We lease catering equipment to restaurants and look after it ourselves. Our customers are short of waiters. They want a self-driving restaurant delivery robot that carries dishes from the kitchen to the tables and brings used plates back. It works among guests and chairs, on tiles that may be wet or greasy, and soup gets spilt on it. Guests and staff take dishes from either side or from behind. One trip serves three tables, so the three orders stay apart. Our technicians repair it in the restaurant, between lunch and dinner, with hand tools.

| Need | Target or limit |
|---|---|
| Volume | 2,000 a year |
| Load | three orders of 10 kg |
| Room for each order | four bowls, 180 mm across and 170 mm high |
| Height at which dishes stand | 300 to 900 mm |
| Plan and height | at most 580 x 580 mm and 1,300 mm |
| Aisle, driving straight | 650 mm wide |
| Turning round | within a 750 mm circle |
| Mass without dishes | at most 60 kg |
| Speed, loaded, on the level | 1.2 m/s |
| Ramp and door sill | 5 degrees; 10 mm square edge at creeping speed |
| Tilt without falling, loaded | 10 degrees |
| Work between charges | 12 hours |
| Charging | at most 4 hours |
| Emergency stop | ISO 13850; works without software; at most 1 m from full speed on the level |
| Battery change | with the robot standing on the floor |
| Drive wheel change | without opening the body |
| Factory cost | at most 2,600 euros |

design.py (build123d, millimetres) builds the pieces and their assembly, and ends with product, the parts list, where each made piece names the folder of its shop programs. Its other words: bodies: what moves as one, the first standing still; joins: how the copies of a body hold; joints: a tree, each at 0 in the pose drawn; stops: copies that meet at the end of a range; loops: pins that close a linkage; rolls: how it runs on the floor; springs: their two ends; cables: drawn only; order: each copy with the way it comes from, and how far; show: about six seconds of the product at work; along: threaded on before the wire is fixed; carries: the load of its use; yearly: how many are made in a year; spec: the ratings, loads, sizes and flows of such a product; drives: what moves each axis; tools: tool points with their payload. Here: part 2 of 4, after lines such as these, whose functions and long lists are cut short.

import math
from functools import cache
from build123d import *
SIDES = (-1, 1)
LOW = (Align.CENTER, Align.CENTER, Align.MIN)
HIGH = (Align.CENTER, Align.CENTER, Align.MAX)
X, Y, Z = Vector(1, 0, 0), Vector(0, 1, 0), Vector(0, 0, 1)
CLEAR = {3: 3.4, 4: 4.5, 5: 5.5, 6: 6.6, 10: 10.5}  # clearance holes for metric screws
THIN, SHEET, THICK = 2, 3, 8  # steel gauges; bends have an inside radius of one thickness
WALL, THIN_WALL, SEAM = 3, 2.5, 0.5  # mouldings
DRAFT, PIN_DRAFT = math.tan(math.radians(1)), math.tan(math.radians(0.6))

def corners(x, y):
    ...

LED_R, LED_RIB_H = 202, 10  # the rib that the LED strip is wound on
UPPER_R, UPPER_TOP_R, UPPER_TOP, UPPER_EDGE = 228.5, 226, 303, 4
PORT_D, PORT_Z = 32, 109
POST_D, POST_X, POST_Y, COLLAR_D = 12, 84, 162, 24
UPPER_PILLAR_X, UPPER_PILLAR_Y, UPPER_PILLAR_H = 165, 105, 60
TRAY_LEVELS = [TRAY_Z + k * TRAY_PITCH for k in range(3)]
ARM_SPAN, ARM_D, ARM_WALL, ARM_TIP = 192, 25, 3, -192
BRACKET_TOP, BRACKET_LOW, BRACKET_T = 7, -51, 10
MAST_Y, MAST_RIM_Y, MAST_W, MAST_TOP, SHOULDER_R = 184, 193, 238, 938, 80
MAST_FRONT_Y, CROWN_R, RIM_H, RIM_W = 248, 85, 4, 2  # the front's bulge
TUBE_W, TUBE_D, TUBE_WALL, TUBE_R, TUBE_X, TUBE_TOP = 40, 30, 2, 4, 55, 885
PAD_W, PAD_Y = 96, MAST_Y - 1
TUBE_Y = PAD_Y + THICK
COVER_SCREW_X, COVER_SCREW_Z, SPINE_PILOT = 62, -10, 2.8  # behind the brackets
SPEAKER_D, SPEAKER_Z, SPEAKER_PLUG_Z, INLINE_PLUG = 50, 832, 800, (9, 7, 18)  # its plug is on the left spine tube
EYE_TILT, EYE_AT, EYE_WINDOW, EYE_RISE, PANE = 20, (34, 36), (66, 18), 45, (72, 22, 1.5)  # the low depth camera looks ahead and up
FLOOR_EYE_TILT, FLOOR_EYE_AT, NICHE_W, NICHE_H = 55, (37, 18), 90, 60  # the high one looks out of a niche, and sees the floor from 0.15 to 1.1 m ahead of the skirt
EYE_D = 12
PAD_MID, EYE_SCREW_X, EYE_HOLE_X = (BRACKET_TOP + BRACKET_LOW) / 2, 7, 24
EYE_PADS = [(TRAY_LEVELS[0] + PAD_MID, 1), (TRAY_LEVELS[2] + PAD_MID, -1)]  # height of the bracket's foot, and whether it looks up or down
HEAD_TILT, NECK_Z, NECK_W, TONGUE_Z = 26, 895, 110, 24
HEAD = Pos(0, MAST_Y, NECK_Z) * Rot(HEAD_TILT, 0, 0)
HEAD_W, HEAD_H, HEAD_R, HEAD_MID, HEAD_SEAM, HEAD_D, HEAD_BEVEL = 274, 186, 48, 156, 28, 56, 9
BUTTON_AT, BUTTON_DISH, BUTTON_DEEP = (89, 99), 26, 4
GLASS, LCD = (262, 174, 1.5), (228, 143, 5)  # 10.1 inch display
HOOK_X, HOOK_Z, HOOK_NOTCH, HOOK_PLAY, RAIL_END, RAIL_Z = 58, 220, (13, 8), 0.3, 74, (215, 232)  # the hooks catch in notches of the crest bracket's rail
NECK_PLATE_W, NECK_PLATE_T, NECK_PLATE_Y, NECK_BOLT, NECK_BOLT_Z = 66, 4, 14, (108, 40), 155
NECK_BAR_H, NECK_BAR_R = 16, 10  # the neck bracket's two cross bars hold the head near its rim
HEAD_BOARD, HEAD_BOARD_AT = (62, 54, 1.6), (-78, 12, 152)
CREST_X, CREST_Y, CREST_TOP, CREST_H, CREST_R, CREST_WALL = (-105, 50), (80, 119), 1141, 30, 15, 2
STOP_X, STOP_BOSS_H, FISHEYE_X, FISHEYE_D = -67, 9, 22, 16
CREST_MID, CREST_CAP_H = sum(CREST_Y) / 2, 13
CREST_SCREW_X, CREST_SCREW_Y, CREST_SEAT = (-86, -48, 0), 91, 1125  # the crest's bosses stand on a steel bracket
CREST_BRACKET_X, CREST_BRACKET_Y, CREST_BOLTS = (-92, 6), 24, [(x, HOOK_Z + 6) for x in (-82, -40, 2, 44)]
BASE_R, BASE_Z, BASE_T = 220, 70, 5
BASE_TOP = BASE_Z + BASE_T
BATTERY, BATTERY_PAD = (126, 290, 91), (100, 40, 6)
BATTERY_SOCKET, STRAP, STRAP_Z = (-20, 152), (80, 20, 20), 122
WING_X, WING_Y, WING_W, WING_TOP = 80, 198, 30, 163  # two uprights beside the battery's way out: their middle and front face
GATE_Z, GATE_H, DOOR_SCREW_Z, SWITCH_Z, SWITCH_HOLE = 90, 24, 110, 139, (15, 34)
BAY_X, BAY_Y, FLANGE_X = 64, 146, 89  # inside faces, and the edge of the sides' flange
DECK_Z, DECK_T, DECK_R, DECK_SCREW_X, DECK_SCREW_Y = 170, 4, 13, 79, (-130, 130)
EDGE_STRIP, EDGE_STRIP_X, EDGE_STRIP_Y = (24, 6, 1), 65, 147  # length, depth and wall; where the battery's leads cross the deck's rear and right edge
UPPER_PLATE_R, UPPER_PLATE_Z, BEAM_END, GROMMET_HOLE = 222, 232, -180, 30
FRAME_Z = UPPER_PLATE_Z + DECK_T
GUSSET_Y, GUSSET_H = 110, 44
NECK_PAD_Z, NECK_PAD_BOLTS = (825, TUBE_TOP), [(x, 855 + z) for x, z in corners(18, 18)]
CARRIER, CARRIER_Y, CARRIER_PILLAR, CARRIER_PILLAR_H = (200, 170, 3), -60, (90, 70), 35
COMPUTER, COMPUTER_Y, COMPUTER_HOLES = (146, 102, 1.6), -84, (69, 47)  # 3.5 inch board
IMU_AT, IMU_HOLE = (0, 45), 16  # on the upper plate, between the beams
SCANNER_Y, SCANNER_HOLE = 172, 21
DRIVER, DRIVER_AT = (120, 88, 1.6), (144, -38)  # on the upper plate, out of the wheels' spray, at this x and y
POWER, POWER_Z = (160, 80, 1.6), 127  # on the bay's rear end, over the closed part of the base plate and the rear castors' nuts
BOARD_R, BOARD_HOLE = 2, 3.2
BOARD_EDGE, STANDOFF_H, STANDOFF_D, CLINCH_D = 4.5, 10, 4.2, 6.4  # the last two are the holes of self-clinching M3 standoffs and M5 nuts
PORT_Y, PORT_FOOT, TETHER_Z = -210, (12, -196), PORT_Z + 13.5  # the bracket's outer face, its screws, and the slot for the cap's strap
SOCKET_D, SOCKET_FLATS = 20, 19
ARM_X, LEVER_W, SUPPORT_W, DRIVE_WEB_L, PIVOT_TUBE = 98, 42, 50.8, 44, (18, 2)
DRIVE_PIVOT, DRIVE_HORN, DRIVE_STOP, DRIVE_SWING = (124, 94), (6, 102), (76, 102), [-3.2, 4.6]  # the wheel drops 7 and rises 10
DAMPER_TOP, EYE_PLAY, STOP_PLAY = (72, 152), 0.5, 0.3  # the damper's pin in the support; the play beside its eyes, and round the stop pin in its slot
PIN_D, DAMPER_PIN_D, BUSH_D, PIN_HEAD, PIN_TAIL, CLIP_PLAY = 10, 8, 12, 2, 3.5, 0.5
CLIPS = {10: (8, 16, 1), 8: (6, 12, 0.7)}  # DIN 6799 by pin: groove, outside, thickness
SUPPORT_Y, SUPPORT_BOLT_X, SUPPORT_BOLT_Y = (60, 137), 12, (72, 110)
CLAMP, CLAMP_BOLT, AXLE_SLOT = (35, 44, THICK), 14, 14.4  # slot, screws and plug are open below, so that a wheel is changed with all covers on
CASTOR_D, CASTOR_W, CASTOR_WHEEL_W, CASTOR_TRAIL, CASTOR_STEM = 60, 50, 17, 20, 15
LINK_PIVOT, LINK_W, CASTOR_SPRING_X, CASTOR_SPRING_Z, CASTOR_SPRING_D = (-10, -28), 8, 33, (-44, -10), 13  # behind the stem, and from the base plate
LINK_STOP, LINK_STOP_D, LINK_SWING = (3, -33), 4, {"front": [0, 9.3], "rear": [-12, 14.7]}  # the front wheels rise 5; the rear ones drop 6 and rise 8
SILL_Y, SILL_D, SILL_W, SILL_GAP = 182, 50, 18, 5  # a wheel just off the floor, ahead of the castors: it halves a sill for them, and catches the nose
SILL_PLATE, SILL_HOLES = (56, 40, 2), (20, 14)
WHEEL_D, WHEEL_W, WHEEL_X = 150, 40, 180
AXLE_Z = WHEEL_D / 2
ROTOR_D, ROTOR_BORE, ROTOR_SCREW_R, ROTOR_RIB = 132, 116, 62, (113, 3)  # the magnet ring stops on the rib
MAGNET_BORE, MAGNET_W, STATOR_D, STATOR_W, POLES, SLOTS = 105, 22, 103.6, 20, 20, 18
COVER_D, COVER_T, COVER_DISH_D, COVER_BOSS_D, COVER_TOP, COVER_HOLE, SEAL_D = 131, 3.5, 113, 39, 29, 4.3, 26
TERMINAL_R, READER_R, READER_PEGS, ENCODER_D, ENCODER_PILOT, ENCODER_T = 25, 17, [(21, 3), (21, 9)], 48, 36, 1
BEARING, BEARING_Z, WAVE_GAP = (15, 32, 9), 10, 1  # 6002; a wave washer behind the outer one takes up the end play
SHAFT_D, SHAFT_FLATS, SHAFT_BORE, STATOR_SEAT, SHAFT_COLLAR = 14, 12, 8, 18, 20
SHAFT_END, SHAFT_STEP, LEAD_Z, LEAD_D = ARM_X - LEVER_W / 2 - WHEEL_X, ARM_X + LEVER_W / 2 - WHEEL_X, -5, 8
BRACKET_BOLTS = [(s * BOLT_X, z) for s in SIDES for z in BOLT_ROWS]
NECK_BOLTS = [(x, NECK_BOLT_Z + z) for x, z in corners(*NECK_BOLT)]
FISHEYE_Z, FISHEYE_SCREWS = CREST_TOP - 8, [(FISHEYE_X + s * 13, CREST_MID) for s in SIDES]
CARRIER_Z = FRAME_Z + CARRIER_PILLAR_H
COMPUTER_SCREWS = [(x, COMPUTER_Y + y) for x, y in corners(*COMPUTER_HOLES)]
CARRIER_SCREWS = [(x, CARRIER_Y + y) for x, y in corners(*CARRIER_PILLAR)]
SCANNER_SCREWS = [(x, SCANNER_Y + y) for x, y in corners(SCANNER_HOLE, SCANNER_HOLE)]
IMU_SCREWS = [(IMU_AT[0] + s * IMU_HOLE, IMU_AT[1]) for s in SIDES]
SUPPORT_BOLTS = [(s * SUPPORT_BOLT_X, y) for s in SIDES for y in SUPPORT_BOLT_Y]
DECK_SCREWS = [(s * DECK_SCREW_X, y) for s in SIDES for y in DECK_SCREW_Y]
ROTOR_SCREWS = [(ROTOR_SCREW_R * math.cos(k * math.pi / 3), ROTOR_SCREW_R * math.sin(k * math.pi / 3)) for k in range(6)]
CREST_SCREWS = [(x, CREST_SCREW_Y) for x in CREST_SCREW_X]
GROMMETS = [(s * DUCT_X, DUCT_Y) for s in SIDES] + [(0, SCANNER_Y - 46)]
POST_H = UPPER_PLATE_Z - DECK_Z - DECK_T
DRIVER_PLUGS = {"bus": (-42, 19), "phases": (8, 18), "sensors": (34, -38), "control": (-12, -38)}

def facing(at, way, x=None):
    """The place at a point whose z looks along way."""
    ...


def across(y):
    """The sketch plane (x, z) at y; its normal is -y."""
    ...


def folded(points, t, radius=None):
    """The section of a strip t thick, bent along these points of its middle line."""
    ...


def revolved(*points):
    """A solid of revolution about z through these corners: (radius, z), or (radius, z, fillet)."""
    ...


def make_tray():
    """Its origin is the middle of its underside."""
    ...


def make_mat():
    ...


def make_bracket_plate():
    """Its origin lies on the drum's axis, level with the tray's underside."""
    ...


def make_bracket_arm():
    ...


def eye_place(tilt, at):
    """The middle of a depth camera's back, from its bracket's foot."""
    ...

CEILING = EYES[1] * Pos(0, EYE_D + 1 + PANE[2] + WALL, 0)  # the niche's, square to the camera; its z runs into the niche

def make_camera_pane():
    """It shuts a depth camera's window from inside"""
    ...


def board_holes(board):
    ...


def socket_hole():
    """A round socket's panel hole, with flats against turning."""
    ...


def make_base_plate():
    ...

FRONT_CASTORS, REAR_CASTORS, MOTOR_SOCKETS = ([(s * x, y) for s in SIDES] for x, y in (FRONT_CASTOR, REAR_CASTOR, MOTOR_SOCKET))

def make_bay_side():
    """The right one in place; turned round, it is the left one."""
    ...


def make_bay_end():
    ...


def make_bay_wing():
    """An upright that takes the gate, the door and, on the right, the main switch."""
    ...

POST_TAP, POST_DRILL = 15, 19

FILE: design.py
def make_post():
    r = POST_D / 2
    with BuildPart() as post:
        Cylinder(r, POST_H, align=LOW)
        chamfer(post.edges().filter_by(GeomType.CIRCLE), 0.5)
        with Locations(facing((0, 0, 0), Z), facing((0, 0, POST_H), -Z)):
            Cylinder(6 / 2, POST_TAP, align=LOW, mode=Mode.SUBTRACT)  # M6
            Cylinder(5 / 2, POST_DRILL, align=LOW, mode=Mode.SUBTRACT)
    return post.part


def make_upper_plate():
    with BuildPart() as plate:
        with BuildSketch():
            Circle(UPPER_PLATE_R)
            with Locations((0, MAST_FRONT_Y - CROWN_R)):  # the tongue under the mast
                SlotCenterToCenter(MAST_W - 2 * SHOULDER_R, 2 * (CROWN_R - WALL - 3))
            with Locations(*GROMMETS):
                Circle(GROMMET_HOLE / 2, mode=Mode.SUBTRACT)
            with GridLocations(14, 90, 3, 2):  # air for the computer
                with Locations((0, COMPUTER_Y + 20)):
                    SlotOverall(70, 6, rotation=90, mode=Mode.SUBTRACT)
            for spots, d in ((corners(POST_X, POST_Y), CLEAR[6]), (SCANNER_SCREWS, CLEAR[3]), (DRIVER_SCREWS, STANDOFF_D), (IMU_SCREWS, 3), (UPPER_TAPS, 4)):  # the last are M3 and M4
                with Locations(*spots):
                    Circle(d / 2, mode=Mode.SUBTRACT)
        extrude(amount=DECK_T)
    return plate.part


UPPER_TAPS = corners(UPPER_PILLAR_X, UPPER_PILLAR_Y) + CARRIER_SCREWS
DRIVER_SCREWS = [(s * DRIVER_AT[0] + y, DRIVER_AT[1] - x) for s in SIDES for x, y in board_holes(DRIVER)]


def box_tube(length):
    with BuildPart() as tube:
        with BuildSketch():
            RectangleRounded(TUBE_W, TUBE_D, TUBE_R)
            RectangleRounded(TUBE_W - 2 * TUBE_WALL, TUBE_D - 2 * TUBE_WALL, TUBE_R - TUBE_WALL, mode=Mode.SUBTRACT)
        extrude(amount=length)
    return tube.part


SPINE_HOLES = [(s * (COVER_SCREW_X - TUBE_X), -TUBE_D / 2, z + COVER_SCREW_Z - FRAME_Z) for s in SIDES for z in TRAY_LEVELS]


def make_spine_tube():
    with BuildPart() as tube:
        add(box_tube(TUBE_TOP - FRAME_Z))
        with Locations(*[facing(at, Y) for at in SPINE_HOLES]):
            Cylinder(SPINE_PILOT / 2, TUBE_WALL, align=LOW, mode=Mode.SUBTRACT)
    return tube.part


def make_beam():
    return box_tube(TUBE_Y - BEAM_END)


def make_gusset():
    with BuildPart() as gusset:
        with BuildSketch(Plane.YZ) as outline:
            Polygon((GUSSET_Y, 4), (TUBE_Y + TUBE_D - 6, 4), (TUBE_Y + TUBE_D - 6, GUSSET_H + 30), (TUBE_Y + 6, GUSSET_H + 30), (TUBE_Y + 6, GUSSET_H), (PAD_Y - 14, GUSSET_H), (GUSSET_Y, TUBE_D - 6), align=None)
            fillet(outline.vertices(), 3)
        extrude(amount=SHEET / 2, both=True)
    return gusset.part


def make_tray_pad():
    with BuildPart() as pad:
        with BuildSketch(across(TUBE_Y)):
            with Locations((0, PAD_MID)):
                RectangleRounded(PAD_W, BRACKET_TOP - BRACKET_LOW, 4)
            with Locations(*BRACKET_BOLTS):
                Circle(CLEAR[6] / 2, mode=Mode.SUBTRACT)
            with Locations(*[(s * EYE_SCREW_X, PAD_MID) for s in SIDES]):
                Circle(4 / 2, mode=Mode.SUBTRACT)  # M4
        extrude(amount=THICK)
    return pad.part


def make_neck_pad():
    with BuildPart() as pad:
        with BuildSketch(across(NECK_PAD_Y)):
            with Locations((0, sum(NECK_PAD_Z) / 2)):
                RectangleRounded(2 * TUBE_X - TUBE_W, NECK_PAD_Z[1] - NECK_PAD_Z[0], 2)
            with Locations(*NECK_PAD_BOLTS):
                Circle(5 / 2, mode=Mode.SUBTRACT)  # M5
        extrude(amount=THICK)
    return pad.part


NECK_PAD_Y = TUBE_Y + TUBE_R + THICK


def on_head(x, y, z):
    return (HEAD * Pos(x, y, z)).position


def make_neck_bracket():
    tilt, y, mid = math.radians(HEAD_TILT), NECK_PAD_Y + NECK_PLATE_T / 2, NECK_PLATE_Y + NECK_PLATE_T / 2
    knee, top = NECK_Z + (mid - (y - MAST_Y) * math.cos(tilt)) / math.sin(tilt), on_head(0, mid, NECK_BOLT_Z + NECK_BOLT[1])
    with BuildPart() as bracket:
        extrude(Plane.YZ * folded([(y, NECK_PAD_Z[0]), (y, knee), (top.Y, top.Z)], NECK_PLATE_T), amount=NECK_PLATE_W / 2, both=True)
        with BuildSketch(Plane(HEAD * across(NECK_PLATE_Y + NECK_PLATE_T).location)):
            with Locations(*[(0, NECK_BOLT_Z + s * NECK_BOLT[1]) for s in SIDES]):
                SlotCenterToCenter(2 * NECK_BOLT[0], NECK_BAR_H)
        extrude(amount=NECK_PLATE_T)
        fillet(bracket.edges().filter_by(HEAD.y_axis).group_by(lambda e: abs(e.center().X))[0], NECK_BAR_R)
        with Locations(*[facing((x, y, z), Y) for x, z in NECK_PAD_BOLTS], *[HEAD * facing((x, mid, z), Y) for x, z in NECK_BOLTS]):
            Cylinder(CLEAR[5] / 2, 2 * NECK_PLATE_T, mode=Mode.SUBTRACT)
        with Locations(HEAD * facing((0, mid, NECK_BOLT_Z), Y)):
            Cylinder(25 / 2, 2 * NECK_PLATE_T, mode=Mode.SUBTRACT)
    return bracket.part


def make_crest_bracket():
    """It is screwed to the head's rear shell, and carries the crest on both sides of the stop button; the front shell hangs on its rail."""
    (left, right), mid, top = CREST_BRACKET_X, CREST_BRACKET_Y + THIN / 2, CREST_SEAT - THIN / 2
    foot = on_head(0, mid, HOOK_Z)
    knee = foot.Y - (top - foot.Z) * math.tan(math.radians(HEAD_TILT))
    with BuildPart() as bracket:
        extrude(Plane.YZ.offset(left) * folded([(foot.Y, foot.Z), (knee, top), (CREST_SCREW_Y - 5, top)], THIN), amount=right - left, dir=X)
        with BuildSketch(Plane(HEAD * across(CREST_BRACKET_Y + THIN).location)) as rail:
            with Locations((left, RAIL_Z[0])):
                Rectangle(RAIL_END - left, RAIL_Z[1] - RAIL_Z[0], align=(Align.MIN, Align.MIN))
            with Locations(*[(s * HOOK_X, HOOK_Z) for s in SIDES]):
                Rectangle(*HOOK_NOTCH, align=(Align.CENTER, Align.MAX), mode=Mode.SUBTRACT)
            fillet(rail.vertices().group_by(Axis.Y)[0], 2)
        extrude(amount=THIN)
        with Locations(HEAD * Pos(STOP_X, mid, RAIL_Z[1])):  # room for the button's contacts
            Box(20, 60, 30, align=LOW, mode=Mode.SUBTRACT)
        with Locations(*[(x, y, top) for x, y in CREST_SCREWS]):
            Cylinder(3.2 / 2, THIN, mode=Mode.SUBTRACT)
        with Locations(*[HEAD * facing((x, mid, z), Y) for x, z in CREST_BOLTS]):
            Cylinder(3.9 / 2, THIN, mode=Mode.SUBTRACT)
    return bracket.part


def eye_bracket(eye, strip):
    """A strip from its foot on the pad, along these points, with a cross bar that the camera lies on."""
    with BuildPart() as bracket:
        extrude(Plane.YZ * folded([(THIN / 2, -9), *strip], THIN), amount=13, both=True)
        with BuildSketch(Plane(eye * facing((0, 0, 0), -Y, X))):
            RectangleRounded(2 * EYE_HOLE_X + 12, 22, 3)
            with Locations(*[(s * EYE_HOLE_X, 0) for s in SIDES]):
                Circle(CLEAR[3] / 2, mode=Mode.SUBTRACT)
        extrude(amount=THIN)
        with Locations(*[facing((s * EYE_SCREW_X, 0, 0), Y) for s in SIDES]):
            Cylinder(CLEAR[4] / 2, THIN, align=LOW, mode=Mode.SUBTRACT)
    return bracket.part


def make_camera_bracket():
    eye = eye_place(EYE_TILT, EYE_AT)
    end = (eye * Pos(0, -THIN / 2, 11)).position
    return eye_bracket(eye, [(THIN / 2, 13), (end.Y + (end.Z - 13) * math.tan(math.radians(EYE_TILT)), 13), (end.Y, end.Z)])


def make_floor_camera_bracket():
    eye = eye_place(FLOOR_EYE_TILT, FLOOR_EYE_AT)
    end = (eye * Pos(0, -THIN / 2, -11)).position
    return eye_bracket(eye, [(THIN / 2, end.Z + (end.Y - THIN / 2) / math.tan(math.radians(FLOOR_EYE_TILT))), (end.Y, end.Z)])


def make_port_bracket():
    y, z = PORT_Y + THIN / 2, BASE_TOP + THIN / 2
    with BuildPart() as bracket:
        extrude(Plane.YZ * folded([(PORT_FOOT[1] + 8, z), (y, z), (y, TETHER_Z + 7)], THIN), amount=20, both=True)
        with BuildSketch(across(PORT_Y + THIN)):
            with Locations((0, PORT_Z)):
                add(socket_hole())
            with Locations((0, TETHER_Z)):
                RectangleRounded(7, 2.6, 0.5)
        extrude(amount=THIN, mode=Mode.SUBTRACT)
        with Locations(*[(s * PORT_FOOT[0], PORT_FOOT[1], BASE_TOP) for s in SIDES]):
            Cylinder(CLEAR[4] / 2, THIN, align=LOW, mode=Mode.SUBTRACT)
    return bracket.part


def make_board_carrier():
    with BuildPart() as carrier:
        with BuildSketch():
            with Locations((0, CARRIER_Y)):
                RectangleRounded(*CARRIER[:2], 8)
            with Locations((0, COMPUTER_Y)):
                RectangleRounded(90, 60, 10, mode=Mode.SUBTRACT)
            for spots, d in ((CARRIER_SCREWS, CLEAR[4]), (COMPUTER_SCREWS, STANDOFF_D)):
                with Locations(*spots):
                    Circle(d / 2, mode=Mode.SUBTRACT)
        extrude(amount=CARRIER[2])
    return carrier.part


def bare_board(board, pegs=()):
    with BuildPart() as bare:
        with BuildSketch():
            RectangleRounded(*board[:2], BOARD_R)
            with Locations(*board_holes(board)):
                Circle(BOARD_HOLE / 2, mode=Mode.SUBTRACT)
            for peg_at in pegs:
                with Locations(peg_at):
                    Circle(3 / 2, mode=Mode.SUBTRACT)
        extrude(amount=board[2])
    return bare.part


def make_motor_driver():
    x, y = DRIVER_PLUGS["phases"]
    return bare_board(DRIVER, [(x + s * 8, y - 3.2) for s in SIDES])  # the pegs of the Mega-Fit header


def make_power_board():
    return bare_board(POWER)


def make_head_board():
    return bare_board(HEAD_BOARD)


# ---------------------------------------------------------------- suspension


def cheek_outline(outline, holes):
    """A side plate in (y, z): its corners with their radii, and its holes with their diameters."""
    with BuildSketch() as cheek:
        Polygon(*[corner[:2] for corner in outline], align=None)
        for y, z, r in outline:
            if r:
                fillet(cheek.vertices().sort_by_distance((y, z))[0], r)
        for y, z, d in holes:
            with Locations((y, z)):
                Circle(d / 2, mode=Mode.SUBTRACT)
    return Plane.YZ * cheek.face()


def stop_slot(pivot, pin, angles, d=PIN_D):
    """The slot round a stop pin; its ends meet the pin when that has gone round the pivot by these angles."""
    reach, start = math.dist(pivot, pin), math.degrees(math.atan2(pin[1] - pivot[1], pin[0] - pivot[0]))
    play = math.degrees(STOP_PLAY / reach)
    with BuildSketch(Plane.YZ) as slot:
        with BuildLine():
            path = CenterArc(pivot, reach, start + min(angles) + play, max(angles) - min(angles) - 2 * play)
        SlotArc(path, d + 2 * STOP_PLAY)
    return slot.sketch


DRIVE_WEB_Z, CLAMP_Z = AXLE_Z + SHAFT_FLATS / 2, AXLE_Z - SHAFT_FLATS / 2 - CLAMP[2]
SUPPORT_PINS = [DRIVE_PIVOT, DRIVE_STOP, DAMPER_TOP]
DRIVE_PINS = [(*DRIVE_PIVOT, BUSH_D), (*DRIVE_HORN, DAMPER_PIN_D)]


def make_arm_support():
    """Two of them, welded to a foot, carry the arm, its stop pin and its damper."""
    (rear, front), (y, z) = SUPPORT_Y, DAMPER_TOP
    outline = [(rear, BASE_TOP, 1), (front, BASE_TOP, 1), (front, DRIVE_PIVOT[1] + 10, 12), (y + 10, z + 12, 10), (rear, z + 12, 10)]
    with BuildPart() as support:
        extrude(cheek_outline(outline, [(*pin, PIN_D) for pin in SUPPORT_PINS]), amount=SHEET / 2, both=True)
    return support.part


def make_support_foot():
    with BuildPart() as foot:
        with BuildSketch():
            with Locations((0, sum(SUPPORT_BOLT_Y) / 2)):
                Rectangle(SUPPORT_W - 2 * SHEET, sum(SUPPORT_BOLT_Y) - 2 * SUPPORT_Y[0])
            with Locations(*SUPPORT_BOLTS):
                Circle(6 / 2, mode=Mode.SUBTRACT)  # M6
        extrude(amount=BASE_T)
    return foot.part


def make_drive_cheek():
    end, foot, (y, z), (horn_y, horn_z), (stop_y, stop_z) = DRIVE_WEB_L / 2 + 3, CLAMP_Z + 3, DRIVE_PIVOT, DRIVE_HORN, DRIVE_STOP
    outline = [(-end, foot, 3), (end, foot, 3), (end, z - 8, 10), (y + 12, z - 12, 11), (y + 12, z + 10, 11), (stop_y + 4, stop_z + 22, 20), (horn_y - 12, horn_z + 16, 15), (-end, 94, 10)]
    with BuildPart() as cheek:
        extrude(cheek_outline(outline, DRIVE_PINS), amount=SHEET / 2, both=True)
        extrude(stop_slot(DRIVE_PIVOT, DRIVE_STOP, DRIVE_SWING), amount=SHEET, both=True, mode=Mode.SUBTRACT)
        with BuildSketch(Plane.YZ):
            with Locations((0, foot)):
                SlotCenterToCenter(2 * (AXLE_Z - foot), AXLE_SLOT, rotation=90)
                Trapezoid(AXLE_SLOT + 2, 1, 45, align=(Align.CENTER, Align.MIN))
        extrude(amount=SHEET, both=True, mode=Mode.SUBTRACT)
    return cheek.part


def make_drive_web():
    with BuildPart() as web:
        Box(LEVER_W - 2 * SHEET, DRIVE_WEB_L, THICK, align=LOW)
        with Locations(*[(0, s * CLAMP_BOLT) for s in SIDES]):
            Hole(6 / 2)  # M6
    return web.part


def make_pivot_tube():
    """It joins the cheeks round the pivot pin, and so closes the arm against twisting."""
    d, wall = PIVOT_TUBE
    with BuildPart() as tube:
        with BuildSketch():
            Circle(d / 2)
            Circle(d / 2 - wall, mode=Mode.SUBTRACT)
        extrude(amount=LEVER_W / 2 - SHEET, both=True)
    return tube.part


def pin_outline(d, grip):
    """Corners (radius, z) of a headed pin from its tip; the head bears at z = 0, and the clip's groove begins past the grip."""
    r, (groove, _, clip), start = d / 2 - 0.02, CLIPS[d], grip + CLIP_PLAY
    tip = start + PIN_TAIL
    return [(r - 0.6, tip), (r, tip - 0.6), (r, start + clip + 0.05), (groove / 2, start + clip + 0.05), (groove / 2, start), (r, start), (r, 0), (d / 2 + 2, 0), (d / 2 + 2, -PIN_HEAD)]


def headed_pin(d, grip):
    outline = pin_outline(d, grip)
    with BuildPart() as pin:
        add(revolved((0, outline[0][1]), *outline, (0, -PIN_HEAD)))
    return pin.part


def make_pivot_pin():
    return headed_pin(PIN_D, SUPPORT_W)


def make_horn_pin():
    return headed_pin(DAMPER_PIN_D, LEVER_W)


def make_shaft_clamp():
    with BuildPart() as clamp:
        with BuildSketch():
            RectangleRounded(*CLAMP[:2], 3)
            with Locations(*[(0, s * CLAMP_BOLT) for s in SIDES]):
                Circle(CLEAR[6] / 2, mode=Mode.SUBTRACT)
        extrude(amount=CLAMP[2])
    return clamp.part


# ---------------------------------------------------------------- hub motor

# The outer rings turn under the load and are pressed into the covers; the inner rings slide on g6 seats. The stator sits on a knurl, and the shank has play in the arm.
SEAT_R, STATOR_R, SHANK_R = BEARING[0] / 2 - 0.005, STATOR_SEAT / 2 + 0.025, SHAFT_D / 2 - 0.02
STATOR_TOP, FLAT_L = BEARING_Z - WAVE_GAP, LEVER_W - 2 * SHEET + 0.4
SHAFT_TIP, FLAT_Z, BORE_END = BEARING_Z + BEARING[2], ARM_X - WHEEL_X, LEAD_Z + LEAD_D / 2 + 1
SHAFT_INNER = [(SHANK_R - 0.5, SHAFT_END), (SHANK_R, SHAFT_END + 0.5), (SHANK_R, SHAFT_STEP), (SEAT_R, SHAFT_STEP + 2), (SEAT_R, -BEARING_Z), (SHAFT_COLLAR / 2, -BEARING_Z)]
SHAFT_OUTER = [(SHAFT_COLLAR / 2, 0), (STATOR_R, 0), (STATOR_R, STATOR_TOP - 0.5), (STATOR_R - 0.5, STATOR_TOP), (SEAT_R, STATOR_TOP), (SEAT_R, SHAFT_TIP - 0.5), (SEAT_R - 0.5, SHAFT_TIP)]


def make_motor_shaft():
    with BuildPart() as shaft:
        add(revolved((0, BORE_END + 0.3 * SHAFT_BORE), (SHAFT_BORE / 2, BORE_END), (SHAFT_BORE / 2, SHAFT_END), *SHAFT_INNER, *SHAFT_OUTER, (0, SHAFT_TIP)))
        with Locations(*[(s * (SHAFT_FLATS / 2 + 2), 0, FLAT_Z) for s in SIDES]):
            Box(4, SHAFT_D, FLAT_L, mode=Mode.SUBTRACT)
        with Locations(facing((0, 0, LEAD_Z), X)):  # the leads come in here
            Cylinder(LEAD_D / 2, SHAFT_COLLAR, align=LOW, mode=Mode.SUBTRACT)
    return shaft.part


ROTOR_TAP, ROTOR_DRILL = 10, 13


def make_rotor_ring():
    with BuildPart() as ring:
        Cylinder(ROTOR_D / 2, WHEEL_W)
        Cylinder(ROTOR_BORE / 2, WHEEL_W, mode=Mode.SUBTRACT)
        chamfer(ring.edges().filter_by(GeomType.CIRCLE).group_by(SortBy.RADIUS)[0], 0.5)
        with Locations((0, 0, -MAGNET_W / 2)):
            Cylinder(ROTOR_BORE / 2, ROTOR_RIB[1], align=HIGH)
            Cylinder(ROTOR_RIB[0] / 2, ROTOR_RIB[1], align=HIGH, mode=Mode.SUBTRACT)
        with Locations(*[facing((x, y, s * WHEEL_W / 2), -s * Z) for s in SIDES for x, y in ROTOR_SCREWS]):
            Cylinder(4 / 2, ROTOR_TAP, align=LOW, mode=Mode.SUBTRACT)  # M4
            Cylinder(3.3 / 2, ROTOR_DRILL, align=LOW, mode=Mode.SUBTRACT)
    return ring.part


def make_tyre():
    with BuildPart() as tyre:
        with BuildSketch(Plane.XZ) as section:
            with Locations((ROTOR_D / 2, 0)):
                Rectangle((WHEEL_D - ROTOR_D) / 2, WHEEL_W, align=(Align.MIN, Align.CENTER))
            fillet(section.vertices().group_by(Axis.X)[-1], 6)
        revolve(axis=Axis.Z)
    return tyre.part


SPIGOT_R, SPIGOT_Z, FLANGE_Z = ROTOR_BORE / 2 - 0.02, WHEEL_W / 2 - 2.5, WHEEL_W / 2
COVER_OUTSIDE = [(COVER_D / 2 - 0.15, FLANGE_Z + COVER_T), (COVER_DISH_D / 2, FLANGE_Z + COVER_T, 0.8), (COVER_DISH_D / 2 - 0.2, COVER_TOP, 1)]
COVER_INSIDE = [(COVER_BOSS_D / 2 + 0.7, COVER_TOP - 3, 1.5), (COVER_DISH_D / 2 - 3.4, COVER_TOP - 3, 1.5)]
HOUSING_R = BEARING[1] / 2 - 0.01  # N7: the outer ring turns under the load
COVER_BORE = [(HOUSING_R + 0.5, BEARING_Z), (HOUSING_R, BEARING_Z + 0.5), (HOUSING_R, SHAFT_TIP), (SEAL_D / 2, SHAFT_TIP), (SEAL_D / 2, COVER_TOP)]
PILOT_R = ENCODER_PILOT / 2 - 0.01  # it centres the encoder's disc, and is turned with the bearing's seat
COVER_PILOT = [(PILOT_R - 0.3, BEARING_Z), (PILOT_R, BEARING_Z + 0.3), (PILOT_R, BEARING_Z + ENCODER_T), (COVER_BOSS_D / 2, BEARING_Z + ENCODER_T)]


def make_hub_cover():
    with BuildPart() as cover:
        add(revolved(*COVER_BORE[::-1], *COVER_PILOT, *COVER_INSIDE, (COVER_DISH_D / 2 - 2.9, SPIGOT_Z), (SPIGOT_R - 0.4, SPIGOT_Z), (SPIGOT_R, SPIGOT_Z + 0.4), (SPIGOT_R, FLANGE_Z), (COVER_D / 2, FLANGE_Z), *COVER_OUTSIDE))
        with Locations(*[(x, y, FLANGE_Z) for x, y in ROTOR_SCREWS]):
            Cylinder(COVER_HOLE / 2, COVER_T, align=LOW, mode=Mode.SUBTRACT)
    return cover.part


# ---------------------------------------------------------------- bought parts


def ring(bore, outside, low, high):
    return revolved((bore / 2, low), (outside / 2, low), (outside / 2, high), (bore / 2, high))


HEADS = {"ISO4762": {3: (5.5, 3), 5: (8.5, 5), 6: (10, 6)}, "ISO7380": {4: (7.6, 2.2), 5: (9.5, 2.75), 6: (10.5, 3.3)}, "ISO7045": {3: (5.6, 2.4)},
         "ISO10642": {3: (6.72, 1.86)}, "TAPPING": {2.2: (4.2, 1.8), 2.9: (5.5, 2.4), 3.5: (6.6, 2.9)}}


@cache
def screw(standard, d, length):
    (head, high), r, point = HEADS[standard][d], d / 2, 0.8 * d if standard == "TAPPING" else 0.12 * d
    shank = [(0, -length), (0.1 * d if standard == "TAPPING" else r - point, -length), (r, point - length)]
    top = {"ISO4762": [(r, 0), (head / 2, 0), (head / 2, 0.9 * high), (0.45 * head, high)], "ISO10642": [(r, -high), (head / 2, 0)],
           "ISO7380": [(r, 0), (head / 2, 0), (head / 2, 0.15 * high), (0.45 * head, 0.4 * high), (0.2 * head, high)]}.get(standard, [(r, 0), (head / 2, 0), (head / 2, 0.5 * high), (0.3 * head, high)])
    with BuildPart() as part:
        add(revolved(*shank, *top, (0, top[-1][1])))
        with BuildSketch(Plane.XY.offset(top[-1][1])):
            if standard in ("TAPPING", "ISO7045"):
                Rectangle(0.9 * d, 0.22 * d)
                Rectangle(0.22 * d, 0.9 * d)
            else:
                RegularPolygon((0.42 if standard == "ISO4762" else 0.3) * d, 6, major_radius=False)
        extrude(amount=-0.55 * high, mode=Mode.SUBTRACT)
    return part.part


@cache
def nut(d, flats, high, collar=0):
    with BuildPart() as part:
        with BuildSketch():
            RegularPolygon(flats / 2, 6, major_radius=False)
        extrude(amount=high)
        Cylinder(0.46 * flats, high + collar, align=LOW)
        Hole(d / 2)
    return part.part


@cache
def pillar(high, stud=True):
    """Hexagon standoff M4, standing on z = 0, with a stud or a second tapped hole at its foot."""
    with BuildPart() as part:
        with BuildSketch():
            RegularPolygon(7 / 2, 6, major_radius=False)
        extrude(amount=high)
        if stud:
            Cylinder(4 / 2, 6, align=HIGH)
        else:
            Cylinder(4 / 2, 10, align=LOW, mode=Mode.SUBTRACT)
        with Locations((0, 0, high)):
            Hole(4 / 2, 10)
    return part.part


@cache
def e_clip(d):
    groove, outside, thick = CLIPS[d]
    with BuildPart() as clip:
        with BuildSketch():
            Circle(outside / 2)
            Circle(groove / 2, mode=Mode.SUBTRACT)
            Rectangle(outside, 0.84 * groove, align=(Align.MAX, Align.CENTER), mode=Mode.SUBTRACT)
        extrude(amount=thick)
    return clip.part


def make_pivot_bush():
    return revolved((PIN_D / 2, -SHEET), (BUSH_D / 2 - 0.3, -SHEET), (BUSH_D / 2, 0.5 - SHEET), (BUSH_D / 2, 0), (9, 0), (9, 1), (PIN_D / 2, 1))


@cache
def make_clinch_nut():
    return revolved((5 / 2, -0.9), (CLINCH_D / 2, -0.9), (CLINCH_D / 2, 0), (8.7 / 2, 0), (8.7 / 2, 2), (5 / 2, 2))


def make_grommet():
    r = GROMMET_HOLE / 2
    return revolved((r - 3, -1.5), (r, -1.5), (r + 1, 0), (r, 0), (r, DECK_T), (r + 2.5, DECK_T), (r + 2.5, DECK_T + 1.5), (r - 3, DECK_T + 1.5))


def make_edge_strip():
    """A channel round the deck's edge, which lies on x = 0."""
    long, deep, wall = EDGE_STRIP
    with BuildPart() as strip:
        with BuildSketch(Plane.XZ) as section:
            with Locations((wall, -wall)):
                Rectangle(deep, DECK_T + 2 * wall, align=(Align.MAX, Align.MIN))
            fillet(section.vertices().group_by(Axis.X)[-1], wall)
            Rectangle(deep, DECK_T, align=(Align.MAX, Align.MIN), mode=Mode.SUBTRACT)
            chamfer(section.vertices().group_by(Axis.X)[0].sort_by(Axis.Y)[1:3], 0.7)
        extrude(amount=long / 2, both=True)
    return strip.part


def make_cable_clip():
    """Its screw lies on the y axis."""
    with BuildPart() as clip:
        with BuildSketch():
            with Locations((-5, 0)):
                Rectangle(21, 2, align=(Align.MIN, Align.MIN))
            with Locations((16, 11.2)):
                Circle(11)
                Circle(10, mode=Mode.SUBTRACT)
        extrude(amount=6, both=True)
        with Locations(facing((0, 0, 0), Y)):
            Cylinder(CLEAR[4] / 2, 2, align=LOW, mode=Mode.SUBTRACT)
    return clip.part


def make_board_standoff():
    return ring(3, STANDOFF_D, 0, STANDOFF_H)

def make_head_insert():
    return ring(5, 6, -8, 0)


def make_arm_plug():
    grip = ARM_D / 2 - ARM_WALL + 0.35
    return revolved((0, 3), (ARM_D / 2 - 2, 3), (ARM_D / 2, 1.5), (ARM_D / 2, 0), (grip, 0), (grip, -11), (grip - 1, -12), (7, -12), (7, 0), (0, 0))


DAMPER_L, SPRING_Z, SPRING_D, PISTON_Z = math.dist(DRIVE_HORN, DAMPER_TOP), (18, 66), 32, (28, 34)
DAMPER_TRAVEL = [-4.6, 7]  # out and in, from the length as drawn; the arm meets its stop pin first, with the spring still pressing


def damper_eye(z, pin, fork):
    """An eye with its pressed-in bush, which fills a fork of this outer width."""
    half = (fork - EYE_PLAY) / 2 - SHEET
    return Pos(0, 0, z) * Rot(0, 90, 0) * ring(pin + 0.04, pin + 8, -half, half)


def make_damper_body():
    top, floor, end = PISTON_Z[1] - DAMPER_TRAVEL[0], PISTON_Z[0] - DAMPER_TRAVEL[1], SPRING_Z[1] - DAMPER_TRAVEL[1] - 6
    with BuildPart() as body:
        add(revolved((0, 6), (6, 6), (9, 12), (9, SPRING_Z[0] - 4), (SPRING_D / 2, SPRING_Z[0] - 4), (SPRING_D / 2, SPRING_Z[0]), (10.5, SPRING_Z[0]), (10.5, end), (4.05, end), (4.05, top), (8.05, top), (8.05, floor), (0, floor)))
        add(damper_eye(0, DAMPER_PIN_D, LEVER_W))
    return body.part


def make_damper_rod():
    with BuildPart() as rod:
        add(revolved((0, PISTON_Z[0]), (8, PISTON_Z[0]), (8, PISTON_Z[1]), (4, PISTON_Z[1]), (4, SPRING_Z[1] - 4), (10.5, SPRING_Z[1] - 4), (10.5, SPRING_Z[1]), (SPRING_D / 2, SPRING_Z[1]), (SPRING_D / 2, SPRING_Z[1] + 4), (6, SPRING_Z[1] + 6), (6, DAMPER_L - 6), (0, DAMPER_L - 6)))
        add(damper_eye(DAMPER_L, PIN_D, SUPPORT_W))
    return rod.part


def make_damper_spring():
    return ring(SPRING_D - 10, SPRING_D, 0, SPRING_Z[1] - SPRING_Z[0])


CASTOR_AXLE = Location((CASTOR_TRAIL, 0, CASTOR_D / 2 - BASE_Z), (90, 0, 0))


def make_castor_stem():
    with BuildPart() as stem:
        Cylinder(10 / 2, CASTOR_STEM, align=LOW)  # M10
        chamfer(stem.edges().sort_by(Axis.Z)[-1], 1)
        with BuildSketch():
            RegularPolygon(8, 6, major_radius=False)
        extrude(amount=-3)
        Cylinder(4, 20, align=HIGH)
    return stem.part


def make_castor_hood(swing):
    """The swivelling head between the wheels: in front a fork with slots for the link's stop pin, and behind the spring's seat."""
    (x, z), seat, tail = LINK_PIVOT, CASTOR_SPRING_Z[1], CASTOR_SPRING_X + CASTOR_SPRING_D / 2 + 0.5
    with BuildPart() as hood:
        with BuildSketch(Plane.XZ) as side:
            Polygon((x, -3.2), (x - 7, z + 8), (x - 7, z - 7), (x + 7, z - 14), (10, z - 14), (10, z + 6), (20, seat), (tail, seat), (tail, -5), (10, -3.2), align=None)
            fillet(side.vertices(), 2)
            with Locations(LINK_PIVOT):
                Circle(2.55, mode=Mode.SUBTRACT)
        extrude(amount=CASTOR_W / 2 - CASTOR_WHEEL_W, both=True)
        with Locations((0, 0, z + 6)):
            Box(CASTOR_D, LINK_W + 0.4, CASTOR_D, align=HIGH, mode=Mode.SUBTRACT)
        extrude(Rot(0, 0, -90) * stop_slot(LINK_PIVOT, LINK_STOP, swing, LINK_STOP_D), amount=CASTOR_W, both=True, mode=Mode.SUBTRACT)
        Cylinder(4.1, 20.2, align=HIGH, mode=Mode.SUBTRACT)
        with Locations((CASTOR_SPRING_X, 0, seat)):  # the rear one's rubber buffer goes on from this spigot
            Cone(3, 4, 4, align=HIGH)
    return hood.part


def make_castor_link():
    """It trails from its pin in the hood, and carries the axle and the spring's lower seat."""
    gap, seat = CASTOR_W - 2 * CASTOR_WHEEL_W, CASTOR_SPRING_Z[0]
    pivot, axle = Vector(LINK_PIVOT), Vector(CASTOR_TRAIL, CASTOR_AXLE.position.Z)
    with BuildPart() as link:
        with BuildSketch(Plane.XZ):
            SlotCenterPoint((axle + pivot) / 2, axle, 10)
        extrude(amount=LINK_W / 2, both=True)
        with Locations((CASTOR_TRAIL, 0, seat)):
            Box(CASTOR_SPRING_X - CASTOR_TRAIL + CASTOR_SPRING_D / 2, CASTOR_SPRING_D, 5, align=(Align.MIN, Align.CENTER, Align.MAX))
        with Locations((CASTOR_SPRING_X, 0, seat)):
            Cone(4, 3, 3, align=LOW)
        for (x, z), d in ((LINK_PIVOT, 5), (LINK_STOP, LINK_STOP_D)):
            with Locations(facing((x, 0, z), Y)):
                Cylinder(d / 2, gap)
        with Locations(CASTOR_AXLE):
            Cylinder(6, gap)
            Cylinder(3, CASTOR_W - 8)
    return link.part


def make_castor_spring():
    return ring(CASTOR_SPRING_D - 4, CASTOR_SPRING_D, 0, CASTOR_SPRING_Z[1] - CASTOR_SPRING_Z[0])


def make_castor_wheel():
    """About its axle, on the +z side of the hood."""
    r, inner, outer = CASTOR_D / 2, CASTOR_W / 2 - CASTOR_WHEEL_W + 0.3, CASTOR_W / 2
    with BuildPart() as wheel:
        add(revolved((3.1, inner), (r, inner), (r, outer), (0.72 * r, outer), (0.72 * r, outer - 1.5), (7, outer - 1.5), (7, outer), (0, outer), (0, outer - 3.9), (3.1, outer - 3.9)))
        fillet(wheel.edges().filter_by(GeomType.CIRCLE).group_by(SortBy.RADIUS)[-1], 2.5)
    return wheel.part


SILL_AXLE = SILL_GAP + SILL_D / 2 - BASE_Z


def make_sill_fork():
    """A fixed castor's pressed fork, which hangs from z = 0."""
    t = SILL_PLATE[2]
    with BuildPart() as fork:
        add(Pos(0, 0, -t) * slab(*SILL_PLATE, 4))
        with Locations(*corners(*SILL_HOLES)):
            Hole(CLEAR[4] / 2)
        with BuildSketch(*[Plane.YZ.offset(s * (SILL_W + t + 1) / 2) for s in SIDES]) as leg:
            Polygon((-SILL_PLATE[1] / 2, -t), (-8, SILL_AXLE - 8), (8, SILL_AXLE - 8), (SILL_PLATE[1] / 2, -t), align=None)
            fillet(leg.vertices().group_by(Axis.Y)[0], 7)
        extrude(amount=t / 2, both=True)
        with Locations(facing((0, 0, SILL_AXLE), X)):
            Cylinder(3, SILL_W + 2 * t + 4)
    return fork.part


def make_sill_wheel():
    r, half = SILL_D / 2, SILL_W / 2
    return revolved((3.1, -half), (r, -half, 3), (r, half, 3), (3.1, half))


def make_stator_core():
    with BuildPart() as core:
        with BuildSketch():
            Circle(STATOR_D / 2)
            Circle(STATOR_D / 2 - 2.5, mode=Mode.SUBTRACT)
            with PolarLocations(STATOR_D / 2, SLOTS, start_angle=180 / SLOTS):
                Rectangle(8, 2.5, mode=Mode.SUBTRACT)
            with PolarLocations(STATOR_D / 2 - 10, SLOTS):
                Rectangle(18, 6)
            Circle(35)
            Circle(29, mode=Mode.SUBTRACT)
        extrude(amount=STATOR_W / 2, both=True)
        add(revolved((STATOR_SEAT / 2, 0), (30, 0), (30, 4), (14, 4), (14, STATOR_TOP), (STATOR_SEAT / 2, STATOR_TOP)))
        with Locations(*READER_PEGS):
            Hole(2 / 2)
    return core.part


def make_stator_winding():
    with BuildPart() as coil:
        with BuildSketch(Plane.YZ.offset(35.1)):
            RectangleRounded(12, STATOR_W + 8, 4)
            Rectangle(6.1, STATOR_W + 0.1, mode=Mode.SUBTRACT)
        extrude(amount=13.5)
    with BuildPart() as winding:
        add(ring(64, 73, -STATOR_W / 2 - 3, -STATOR_W / 2 - 1))  # the ring that joins the coils and carries the Hall sensors
        with PolarLocations(0, SLOTS):
            add(coil.part)
        with Locations((TERMINAL_R, -4.5, -STATOR_W / 2 - 3)):  # the phases' terminal
            Box(7, 9, 2, align=(Align.MIN, Align.CENTER, Align.MIN))
            Box(2, 9, 11, align=(Align.MIN, Align.CENTER, Align.MIN))
    return winding.part


def make_magnet_ring():
    with BuildPart() as magnets:
        add(ring(MAGNET_BORE, ROTOR_BORE - 0.1, -MAGNET_W / 2, MAGNET_W / 2))
        with PolarLocations(MAGNET_BORE / 2, POLES):
            Box(7, 1.5, MAGNET_W, mode=Mode.SUBTRACT)
    return magnets.part


def make_encoder_reader():
    with BuildPart() as reader:
        with Locations((READER_R, 6, 0)):
            Box(8, 10, BEARING_Z - 1, align=(Align.MIN, Align.CENTER, Align.MAX))
        with Locations(*READER_PEGS):
            Cylinder(2 / 2, 3, align=LOW)
    return reader.part


def make_encoder_disc():
    return ring(ENCODER_PILOT, ENCODER_D, -BEARING_Z - ENCODER_T, -BEARING_Z)


def make_bearing_inner_ring():
    return ring(BEARING[0], 20.4, 0, BEARING[2])


def make_bearing_outer_ring():
    return ring(21, BEARING[1], 0, BEARING[2])


def make_wave_washer():
    """The room that its waves fill when it is fitted."""
    return ring(BEARING[0] + 0.3, 20.4, STATOR_TOP, BEARING_Z)


def make_lead_bush():
    r = SHAFT_BORE / 2 - 0.02
    return revolved((r - 0.35, -5.5), (r, -5.5), (r, 0), (r + 0.8, 0), (r + 0.8, 0.6), (r, 0.6), (r - 0.35, 0.2))


def make_shaft_seal():
    return revolved((SEAL_D / 2, 7), (BEARING[0] / 2 + 0.3, 7), (BEARING[0] / 2, 2), (BEARING[0] / 2 + 1.5, 1), (BEARING[0] / 2 + 1.5, 5.5), (SEAL_D / 2 - 1.3, 5.5), (SEAL_D / 2 - 1.3, 0), (SEAL_D / 2, 0))


def make_hub_cap():
    return revolved((SEAL_D / 2, 7), (0, 7), (0, 5.5), (SEAL_D / 2 - 1.3, 5.5), (SEAL_D / 2 - 1.3, 0), (SEAL_D / 2, 0))


def make_battery():
    with BuildPart() as battery:
        Box(*BATTERY, align=LOW)
        fillet(battery.edges(), 5)
        with Locations(facing((BATTERY_SOCKET[0], BATTERY[1] / 2, BATTERY_SOCKET[1] - BASE_TOP), Y, X)):  # its keyed socket, with two power and four signal poles
            Box(30, 12, 10, align=LOW)
    return battery.part


def make_battery_strap():
    """A loop of webbing on the pack's front, which lies on y = 0."""
    x, out, high = STRAP[0] / 2, STRAP[1], STRAP[2]
    half = [(x - 12, out), (x, 0.75), (x + 15, 0.75)]
    with BuildPart() as strap:
        extrude(folded([(-u, v) for u, v in half[::-1]] + half, 1.5, 4), amount=high / 2, both=True)
    return strap.part


def make_main_switch_body():
    """Its bezel bears on the panel at z = 0, and two barbs catch behind it."""
    wide, high = SWITCH_HOLE[0] - 0.3, SWITCH_HOLE[1] - 0.3
    with BuildPart() as body:
        Box(wide, high, 30, align=HIGH)
        Box(wide + 3, high + 4, 2, align=LOW)
        with BuildSketch(Plane.YZ):
            Polygon(*[(s * y, z) for s in SIDES for y, z in ((high / 2, -SHEET - 6), (high / 2 + 0.7, -SHEET))[::s]], align=None)
        extrude(amount=4, both=True)
        with Locations((0, 0, 2)):
            Box(11.4, 27, 7, align=HIGH, mode=Mode.SUBTRACT)
        with Locations(*[(0, s * SWITCH_TAB, -30) for s in SIDES]):
            Box(0.8, 6.3, 9, align=HIGH)
    return body.part


SWITCH_TAB, ROCKER_SWING = 10, 20


def make_main_switch_rocker():
    """It is on, and turns about x."""
    with BuildPart() as rocker:
        with BuildSketch(Plane.YZ):
            Polygon((-12, 0), (0, -4), (12, 0), (12, 2.5), (0, 3), (-11, 6), align=None)
        extrude(amount=11.3 / 2, both=True)
    return rocker.part


def slab(length, width, thick, radius):
    with BuildPart() as part:
        with BuildSketch():
            RectangleRounded(length, width, radius)
        extrude(amount=thick)
    return part.part


def make_battery_pad():
    return slab(*BATTERY_PAD, 3)


def make_antenna():
    return slab(18, 60, 0.6, 2)


def make_led_strip():
    """It lies round the light ring's rib, whose root is at z = 0."""
    edge = [(LED_R + z * DRAFT, z) for z in (-1, 1 - LED_RIB_H)]
    return revolved(*edge, *[(r + 2, z) for r, z in edge[::-1]])


def make_charge_socket():
    """Its flange bears on the panel's back at z = 0; the plug is pushed on, and pulled off by its sleeve."""
    r = SOCKET_D / 2
    with BuildPart() as socket:
        add(revolved((0, -8.5), (r, -8.5), (r, -2.5), (12, -2.5), (12, 0), (r, 0), (r, 13), (8.5, 13), (8.5, 1), (0, 1)))
        with Locations(*[(s * (SOCKET_FLATS / 2 + 1), 0) for s in SIDES]):
            Box(2, SOCKET_D, 13, align=LOW, mode=Mode.SUBTRACT)
        with Locations(*[(x, y, -13.5) for x, y in SOCKET_PINS]):
            Cylinder(2.5 / 2, 24.5, align=LOW)
    return socket.part


SOCKET_PINS = [(-5.5, 0), (5.5, 0), (0, 5.5)]  # minus, plus and pilot


PLUG_OUTLET = (24, -18)  # the end of a motor plug's outlet, from the socket's flange


def make_motor_socket():
    """Its flange bears on the base plate's underside at z = 0, and its keyed nose points down."""
    r = SOCKET_D / 2
    with BuildPart() as socket:
        add(revolved((0, -12), (7.5, -12), (8, -11.5), (8, -2.5), (12, -2.5), (12, 0), (r, 0), (r, 11), (0, 11)))
        with Locations(*[(s * (SOCKET_FLATS / 2 + 1), 0) for s in SIDES]):
            Box(2, SOCKET_D, 11, align=LOW, mode=Mode.SUBTRACT)
        with Locations((8, 0, -2.5)):
            Box(2, 2, 8, align=HIGH)
    return socket.part


def make_motor_plug():
    """An elbow, whose sleeve is pulled down to unlatch it."""
    x, z = PLUG_OUTLET
    with BuildPart() as plug:
        with Locations(facing((0, 0, z), X)):
            Cylinder(5.5, x, align=LOW)
        add(revolved((0, z - 7), (10, z - 7, 4), (10, -12), (11.5, -12), (11.5, -2.5), (8.05, -2.5), (8.05, -12.2), (0, -12.2)))
        with Locations((8, 0, -2.5)):
            Box(2.2, 2.1, 8.2, align=HIGH, mode=Mode.SUBTRACT)
    return plug.part


def make_speaker_socket():
    """Its mouth lies on z = 0."""
    with BuildPart() as socket:
        Box(*INLINE_PLUG, align=LOW)
        Box(INLINE_PLUG[0] - 2, INLINE_PLUG[1] - 2, 8, align=LOW, mode=Mode.SUBTRACT)
    return socket.part


def make_speaker_plug():
    with BuildPart() as plug:
        Box(INLINE_PLUG[0], INLINE_PLUG[1] - 1, 10, align=HIGH)
        Box(INLINE_PLUG[0] - 2.1, INLINE_PLUG[1] - 2.1, 7.8, align=LOW)
    return plug.part


def make_scanner():
    """It hangs from z = 0."""
    with BuildPart() as scanner:
        add(Pos(0, 0, -18) * slab(56, 56, 18, 6))
        add(revolved((0, -18), (26, -18), (25, -39), (22, -41), (0, -41)))
        with Locations(*corners(SCANNER_HOLE, SCANNER_HOLE)):
            Hole(3 / 2, 7)  # M3
    return scanner.part


def make_depth_camera():
    """Its back lies on y = 0."""
    with BuildPart() as camera:
        with BuildSketch(Plane.XZ):
            RectangleRounded(2 * EYE_HOLE_X + 12, 18, 6)
        extrude(amount=-EYE_D)
        with Locations(*[facing((x, EYE_D, 0), Y) for x in (-20, -7, 7, 20)]):
            Cylinder(4, 1.2, mode=Mode.SUBTRACT)
        with Locations(*[facing((s * EYE_HOLE_X, 0, 0), Y) for s in SIDES]):
            Cylinder(3 / 2, 6, align=LOW, mode=Mode.SUBTRACT)  # M3
    return camera.part


def make_fisheye_camera():
    with BuildPart() as camera:
        add(Pos(0, 0, -1.6) * slab(32, 15, 1.6, 2))
        Box(14, 12, 5, align=HIGH)
        add(revolved((0, 0), (FISHEYE_D / 2 - 1, 0), (FISHEYE_D / 2, 1), (FISHEYE_D / 2, 8), (5, 8.6), (0, 9)))
        with Locations(*[(x - FISHEYE_X, 0) for x, y in FISHEYE_SCREWS]):
            Hole(2.4 / 2)
    return camera.part


def make_computer():
    with BuildPart() as computer:
        add(slab(*COMPUTER, 2))
        with Locations(*corners(*COMPUTER_HOLES)):
            Hole(3.2 / 2)
        with Locations((0, -8, COMPUTER[2])):  # heat sink
            Box(96, 60, 3, align=LOW)
            with GridLocations(6.3, 0, 16, 1):
                Box(1.5, 60, 11, align=LOW)
        with Locations(*[(x, COMPUTER[1] / 2 - 6, COMPUTER[2]) for x in COMPUTER_PLUGS.values()]):
            Box(13, 14, 7, align=LOW)
    return computer.part


COMPUTER_PLUGS = {"imu": -56, "audio": -40, "fisheye": -24, "low eye": -8, "scanner": 8, "high eye": 24, "display": 40, "supply": 56}


def make_inertial_unit():
    with BuildPart() as unit:
        add(slab(2 * IMU_HOLE + 8, 24, 2, 3))
        add(slab(24, 24, 10, 2))
        with Locations(*[(s * IMU_HOLE, 0) for s in SIDES]):
            Hole(CLEAR[3] / 2)
    return unit.part


def make_speaker():
    r = SPEAKER_D / 2
    return revolved((0, -16), (12, -16), (12, -9), (15, -9), (r - 2, -2), (r, -2), (r, 0), (r - 3, 0), (7, -6), (0, -4))


def make_display():
    """The back of its cover glass lies on z = 0."""
    with BuildPart() as display:
        add(slab(*GLASS, HEAD_R - 6.3))
        add(Pos(0, 0, -LCD[2]) * slab(*LCD, 1))
        with Locations((0, 0, -LCD[2])):  # its controller
            Box(120, 56, 8, align=HIGH)
    return display.part


def make_stop_body():
    with BuildPart() as body:
        add(revolved((0, -9.5), (8, -9.5), (8, 0), (11, 0), (11, 4), (10, 5), (6.7, 5), (6.7, -0.5), (0, -0.5)))
        with Locations((0, 0, -9.5)):  # two contact blocks with their tabs
            Box(11, 11, 18.5, align=HIGH)
        with Locations(*[(x, y, -28) for x, y in corners(3, 3.5)]):
            Box(2.8, 0.5, 5, align=HIGH)
    return body.part


def make_stop_head():
    with BuildPart() as head:
        add(revolved((0, 3.5), (6.55, 3.5), (6.55, 9), (12.5, 9), (12.5, 12.5), (14, 13.5), (14, 16.5), (12, 17.5), (0, 18)))
        with Locations((0, 0, 9)):
            with PolarLocations(13, 16):
                Cylinder(1.2, 3.5, align=LOW, mode=Mode.SUBTRACT)
    return head.part


def make_stop_nut():
    return ring(16, 20, 0, 4)


def make_button_body():
    with BuildPart() as body:
        add(revolved((0, -18), (5, -18), (5, -12), (6, -12), (6, 0), (7, 0), (7, 0.8), (6, 1.5), (4.6, 1.5), (4.6, -3.5), (0, -3.5)))
        with Locations(*[(s * 2.5, 0, -18) for s in SIDES]):
            Box(0.5, 2, 5, align=HIGH)
    return body.part


def make_button_cap():
    return revolved((0, -2), (4.5, -2), (4.5, 1.8), (0, 1.8))


# ---------------------------------------------------------------- places

HANDS = {-1: "left", 1: "right"}
WHEELS = {s: facing((s * WHEEL_X, 0, AXLE_Z), s * X, Z) for s in SIDES}
FACES = [Rot(180, 0, 0), Rot(0, 0, 0)]  # a wheel's inner and outer side
DAMPERS = {s: facing((s * ARM_X, *DRIVE_HORN), Vector(0, *DAMPER_TOP) - Vector(0, *DRIVE_HORN), X) for s in SIDES}
CASTORS = {end: [Pos(x, y, BASE_Z) * Rot(0, 0, -90) for x, y in spots] for end, spots in (("front", FRONT_CASTORS), ("rear", REAR_CASTORS))}
MOTOR_PLUGS = {s: facing((x, y, BASE_Z), Z, -s * X) for s, (x, y) in zip(SIDES, MOTOR_SOCKETS)}
SPEAKER_PLUG = Pos(-TUBE_X, TUBE_Y + TUBE_D + INLINE_PLUG[1] / 2, SPEAKER_PLUG_Z)
DRIVERS = {s: Pos(s * DRIVER_AT[0], DRIVER_AT[1], UPPER_PLATE_Z + STANDOFF_H) * Rot(0, 0, -90) for s in SIDES}
POWER_PLACE = facing((0, -BAY_Y - STANDOFF_H, POWER_Z), -Y, X)
HEAD_BOARD_PLACE = HEAD * facing(HEAD_BOARD_AT, Y, -X)
COMPUTER_PLACE = Pos(0, COMPUTER_Y, CARRIER_Z + STANDOFF_H)
PANES = [facing((0, MAST_FRONT_Y - WALL, EYE_PADS[0][0] + EYE_RISE), -Y, X), CEILING * facing((0, -WALL, 2), -Y, X)]
CABLE_CLIPS = [Pos(s * EYE_SCREW_X, TUBE_Y, TRAY_LEVELS[1] + PAD_MID) * Rot(0, 90 - 90 * s, 0) for s in SIDES]
EDGE_STRIPS = [Pos(POST_X + DECK_R, EDGE_STRIP_Y, DECK_Z), Pos(EDGE_STRIP_X, -POST_Y - DECK_R, DECK_Z) * Rot(0, 0, -90)]
STOP = Pos(STOP_X, CREST_MID, CREST_TOP + STOP_BOSS_H)
BUTTON = HEAD * facing((BUTTON_AT[0], BUTTON_DEEP, BUTTON_AT[1]), -Y, X)
SOCKET = facing((0, PORT_Y + THIN, PORT_Z), -Y, X)
SWITCH = facing((WING_X, WING_Y, SWITCH_Z), Y, -X)
BOARD_POSTS = [place * Pos(x, y) for place, board in ((DRIVERS[-1], DRIVER), (DRIVERS[1], DRIVER), (POWER_PLACE, POWER)) for x, y in board_holes(board)]
BOARD_POSTS += [COMPUTER_PLACE * Pos(x, y) for x, y in corners(*COMPUTER_HOLES)]
ANTENNAS = [(s * 160, 52, UPPER_TOP - WALL - 0.6) for s in SIDES]
OUT, UP = on_head(0, 1, 0) - on_head(0, 0, 0), on_head(0, 0, 1) - on_head(0, 0, 0)  # the head's own directions


def on_arm(s, width, spot, past=0):
    """The place of a pin, which goes in from outside, on the suspension of side s; or with past, its clip's."""
    return facing((s * (ARM_X + width / 2 - past), *spot), -s * X, Y)


def cheeks(s, spot):
    return [facing((s * ARM_X + t * LEVER_W / 2, *spot), t * X) for t in SIDES]


if __name__ == "__main__":
    m3x6, m4x6, m4x8, m5x12, m6x16, tapping = screw("ISO7045", 3, 6), screw("ISO7380", 4, 6), screw("ISO7380", 4, 8), screw("ISO4762", 5, 12), screw("ISO4762", 6, 16), screw("TAPPING", 3.5, 13)
    bay_side, post, spine, beam, gusset, pad = make_bay_side(), make_post(), make_spine_tube(), make_beam(), make_gusset(), make_tray_pad()
    support, drive_cheek, drive_web, link, castor_spring = make_arm_support(), make_drive_cheek(), make_drive_web(), make_castor_link(), make_castor_spring()
    support_foot, clamp, bush, wing, pane = make_support_foot(), make_shaft_clamp(), make_pivot_bush(), make_bay_wing(), make_camera_pane()
    pivot_pin, horn_pin, damper_body, damper_rod = make_pivot_pin(), make_horn_pin(), make_damper_body(), make_damper_rod()
    shaft, rotor, tyre, cover, core, winding, magnets = make_motor_shaft(), make_rotor_ring(), make_tyre(), make_hub_cover(), make_stator_core(), make_stator_winding(), make_magnet_ring()
    stem, castor_wheel, driver, eye = make_castor_stem(), make_castor_wheel(), make_motor_driver(), make_depth_camera()
    tray, mat, bracket_plate, bracket_arm = make_tray(), make_mat(), make_bracket_plate(), make_bracket_arm()
    assembly = Compound(children=[
        Pos(0, 0, BASE_Z) * make_base_plate(),  # Base plate-1
        *[Rot(0, 0, turn) * bay_side for turn in (180, 0)],  # Bay side
        make_bay_end(),  # Bay end-1
        *[Pos(s * WING_X, 0, 0) * wing for s in SIDES],  # Bay wing
        *[facing((x, y, DECK_Z - SHEET), -Z) * make_clinch_nut() for x, y in DECK_SCREWS],  # Deck nut
        *[Pos(s * ARM_X + t * (SUPPORT_W - SHEET) / 2, 0, 0) * support for s in SIDES for t in SIDES],  # Arm support
        *[Pos(s * ARM_X, 0, BASE_TOP) * support_foot for s in SIDES],  # Support foot
        *[facing((s * ARM_X + x, y, BASE_Z), -Z) * screw("ISO7380", 6, 12) for s in SIDES for x, y in SUPPORT_BOLTS],  # Support screw
        *[Pos(s * ARM_X + t * (LEVER_W - SHEET) / 2, 0, 0) * drive_cheek for s in SIDES for t in SIDES],  # Drive cheek
        *[Pos(s * ARM_X, 0, DRIVE_WEB_Z) * drive_web for s in SIDES],  # Drive web
        *[on_arm(s, 0, DRIVE_PIVOT) * make_pivot_tube() for s in SIDES],  # Pivot tube
        *[place * bush for s in SIDES for place in cheeks(s, DRIVE_PIVOT)],  # Pivot bush
        *[on_arm(s, SUPPORT_W, spot) * pivot_pin for s in SIDES for spot in SUPPORT_PINS],  # Pivot pin
        *[on_arm(s, SUPPORT_W, spot, SUPPORT_W + CLIP_PLAY + 0.02) * e_clip(PIN_D) for s in SIDES for spot in SUPPORT_PINS],  # Pivot clip
        *[on_arm(s, LEVER_W, DRIVE_HORN) * horn_pin for s in SIDES],  # Horn pin
